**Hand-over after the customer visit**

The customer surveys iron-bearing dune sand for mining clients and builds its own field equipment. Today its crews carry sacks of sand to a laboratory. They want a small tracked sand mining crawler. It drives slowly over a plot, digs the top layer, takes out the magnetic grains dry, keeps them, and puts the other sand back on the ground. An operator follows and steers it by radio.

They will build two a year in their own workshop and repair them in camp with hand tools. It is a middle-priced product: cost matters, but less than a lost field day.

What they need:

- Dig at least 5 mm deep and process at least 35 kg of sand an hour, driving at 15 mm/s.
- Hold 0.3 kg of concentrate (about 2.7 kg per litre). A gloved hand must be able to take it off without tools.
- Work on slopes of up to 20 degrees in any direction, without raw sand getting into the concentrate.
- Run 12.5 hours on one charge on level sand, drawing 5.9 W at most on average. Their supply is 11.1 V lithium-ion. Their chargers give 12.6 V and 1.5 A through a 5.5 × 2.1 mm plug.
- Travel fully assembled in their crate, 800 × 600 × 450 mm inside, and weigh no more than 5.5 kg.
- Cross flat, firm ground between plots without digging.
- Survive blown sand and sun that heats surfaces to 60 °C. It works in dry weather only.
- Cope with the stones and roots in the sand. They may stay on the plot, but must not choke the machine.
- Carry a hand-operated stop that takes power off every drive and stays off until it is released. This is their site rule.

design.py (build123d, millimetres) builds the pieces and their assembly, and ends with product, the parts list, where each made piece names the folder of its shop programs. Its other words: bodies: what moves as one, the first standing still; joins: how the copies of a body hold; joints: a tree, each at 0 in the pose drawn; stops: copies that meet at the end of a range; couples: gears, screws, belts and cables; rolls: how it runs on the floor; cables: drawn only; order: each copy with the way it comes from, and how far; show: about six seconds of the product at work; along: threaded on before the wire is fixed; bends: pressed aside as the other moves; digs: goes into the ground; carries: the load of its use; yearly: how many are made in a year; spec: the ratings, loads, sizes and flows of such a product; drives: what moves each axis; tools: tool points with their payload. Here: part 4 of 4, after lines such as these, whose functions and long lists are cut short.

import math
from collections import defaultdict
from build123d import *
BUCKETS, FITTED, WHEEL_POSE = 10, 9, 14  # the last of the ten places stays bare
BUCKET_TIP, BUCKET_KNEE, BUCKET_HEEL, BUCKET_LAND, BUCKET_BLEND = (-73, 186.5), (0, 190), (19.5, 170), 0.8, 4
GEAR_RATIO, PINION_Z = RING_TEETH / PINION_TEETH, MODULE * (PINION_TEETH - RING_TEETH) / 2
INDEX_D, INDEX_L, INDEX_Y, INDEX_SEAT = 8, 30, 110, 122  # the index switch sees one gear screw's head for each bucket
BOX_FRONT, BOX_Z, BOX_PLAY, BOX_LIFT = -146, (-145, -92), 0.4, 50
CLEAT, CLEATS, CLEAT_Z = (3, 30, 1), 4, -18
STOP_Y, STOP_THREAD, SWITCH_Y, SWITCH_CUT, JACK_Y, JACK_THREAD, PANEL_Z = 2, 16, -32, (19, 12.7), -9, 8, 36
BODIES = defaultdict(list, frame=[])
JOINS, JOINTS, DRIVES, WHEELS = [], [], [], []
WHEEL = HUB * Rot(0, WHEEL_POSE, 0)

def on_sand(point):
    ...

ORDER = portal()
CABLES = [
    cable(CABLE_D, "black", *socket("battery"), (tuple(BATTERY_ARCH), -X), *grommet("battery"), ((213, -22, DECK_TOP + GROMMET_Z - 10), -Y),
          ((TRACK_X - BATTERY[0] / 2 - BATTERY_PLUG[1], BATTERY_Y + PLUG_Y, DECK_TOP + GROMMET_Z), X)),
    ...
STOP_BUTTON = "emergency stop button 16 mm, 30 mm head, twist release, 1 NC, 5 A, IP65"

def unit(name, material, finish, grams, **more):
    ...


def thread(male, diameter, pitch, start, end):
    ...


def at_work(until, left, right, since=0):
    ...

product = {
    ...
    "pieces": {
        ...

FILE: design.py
        "Magnet": unit("block magnet NdFeB N42H, 25 x 10 x 2, nickel plated", "NdFeB", "nickel", 3.75),  # grade H: thin blocks keep their field in desert heat
        "Wiper": unit("strip brush, 3 mm back, nylon bristles 0.08 x 9 mm, cut to length", "PA6", "black plastic", 0.8, flexible=True),
        "Index switch": unit("inductive proximity sensor M8 x 1, 3 mm range, NPN open collector, 6 to 36 V, IP67", "brass", "nickel", 8,
                             threads=[thread(True, INDEX_D, 1, [0, 0, 0], [0, 0, INDEX_L])]),
        "Battery": unit("lithium-ion battery pack 3S2P 18650, 11.1 V, 6700 mAh, 74 Wh, with thermistor and a protection board that cuts off at 60 C in use and 45 C on charge", "plastic", "black plastic", 330),
        "Battery plug": unit("two-pole plug XT30, 15 A", "PA6", "black plastic", 1),
        "Receiver": unit("2.4 GHz serial receiver for model radio control, 3.3 V, with hand-held transmitter", "plastic", "black plastic", 2),
        "Cable tie": unit("cable tie 2.5 mm, cut short", "PA6", "black plastic", 0.1),
        "Junction": unit("two-way panel socket, 3 A", "PA6", "white plastic", 3),
        "Plug": unit("single-pole plug, 3 A", "PA6", "white plastic", 0.6),
        "Cable clip": unit("adhesive cable clip 3.2 mm", "PA6", "white plastic", 0.3),
        "Grommet": unit("rubber grommet for a 6 mm hole, bore 2.8, 1.5 mm panel", "rubber", "black rubber", 0.23, flexible=True),
        "Lead grommet": unit("slit rubber grommet for an 11 mm hole, two bores of 1.5, 1.5 mm panel", "rubber", "black rubber", 0.6, flexible=True),
        "Main switch": unit("sealed rocker switch 19 x 13, 6 A, IP65", "PA6", "black plastic", 5),
        "Charging socket": {"bought": "JACK 5.5x2.1"},
        "Socket seal": unit("flat sealing washer EPDM 8 x 11 x 1", "rubber EPDM", "black rubber", 0.05),
        "Socket cap": unit("rubber dust cap for a 5.5 x 2.1 socket", "rubber", "black rubber", 0.3),
        "Socket nut": {"bought": "ISO4035 M8x1"},
        "Stop button": unit(STOP_BUTTON, "PA6", "black plastic", 10, threads=[thread(True, STOP_THREAD, 1, [0, 0, -9.5], [0, 0, -0.5])]),
        "Stop head": unit(STOP_BUTTON, "PA6", "red plastic", 6),
        "Stop seal": unit("flat sealing washer EPDM 16 x 20 x 1", "rubber EPDM", "black rubber", 0.13),
        "Stop nut": unit("fixing ring M16 x 1", "PA6", "grey plastic", 1, threads=[thread(False, STOP_THREAD, 1, [0, 0, 0], [0, 0, 4])]),
        "Frame screw": {"bought": "TAPPING 2.9x16"},
        "Slider screw": {"bought": "TAPPING 2.9x25"},
        "Bucket screw": {"bought": "TAPPING 2.9x9.5", "finish": "blackened steel"},
        "Gear screw": {"bought": "TAPPING 2.9x16"},
        "Short screw": {"bought": "TAPPING 2.9x9.5", "finish": "stainless steel"},
        "Small screw": {"bought": "TAPPING 2.2x9.5", "finish": "stainless steel"},
        "Toe screw": {"bought": "TAPPING 2.2x9.5", "finish": "blackened steel"},
        "Bridge screw": {"bought": "TAPPING 2.2x13"},
        "Board screw": {"bought": "TAPPING 2.2x6.5"},
        "Beam bolt": {"bought": "ISO7380 M2.5x12", "finish": "blackened steel"},
        "Junction bolt": {"bought": "ISO7380 M2.5x16", "finish": "blackened steel"},
        "Pad screw": {"bought": "ISO7380 M3x8", "finish": "blackened steel"},
        "Cap screw": {"bought": "ISO7380 M3x10"},
        "Jack screw": {"bought": "ISO4762 M3x20"},
        "Cross screw": {"bought": "ISO4762 M3x16"},
        "Drum motor screw": {"bought": "ISO4762 M2x4"},
        "Motor screw": {"bought": "ISO10642 M3x8"},
        "Set screw": {"bought": "ISO4026 M3x6"},
        "Beam nut": {"bought": "ISO10511 M2.5"},
        "Lock nut": {"bought": "ISO4032 M3"},
        "Axle nut": {"bought": "ISO7040 M8"},
        "Washer": {"bought": "ISO7089 M3"},
        "Axle washer": {"bought": "ISO7089 M8"},
        "Insert": {"bought": "INSERT M3x4"},
        "Axle clip": {"bought": "DIN6799 4", "finish": "blackened steel"},
        "Spindle clip": {"bought": "DIN6799 8"},
    },
    "bodies": BODIES,
    "joins": JOINS,
    "joints": JOINTS,
    "stops": [{"joint": "box", "at": 0, "between": ["Collection box-1", "Funnel-1"]}],
    "couples": [{"follows": "pinion", "drive": "wheel", "ratio": GEAR_RATIO, "between": ["Pinion-1", "Ring gear-1"]}],
    "bends": [["Wiper-1", f"Cleat-{k + 1}"] for k in range(CLEATS)],
    "rolls": {"along": [0, 1, 0], "wheels": WHEELS},
    "drives": DRIVES,
    "tools": [{"on": "Bucket-1", "at": on_sand((WHEEL * Pos(BUCKET_TIP[0], 0, BUCKET_TIP[1])).position), "payload_kg": 0.4}],  # four buckets heaped full in a ripple
    "digs": [f"Bucket-{k + 1}" for k in range(FITTED)],  # 7 mm below the soles; for travel the index switch parks the wheel with its bare place down
    "carries": [{"on": ["Collection box-1"], "newtons": 3.5}],
    "cables": CABLES,
    "order": ORDER,
    "show": [at_work(1, left=1, right=0), at_work(6, left=6, right=5, since=1),
             {"move": {"box": BOX_LIFT}, "seconds": 0.8}, {"move": {"box": 0}, "seconds": 0.8}],
    "spec": {"grams": 4300, "volts": 11.1, "watts": 5.9, "run_hours": 12.5},
}
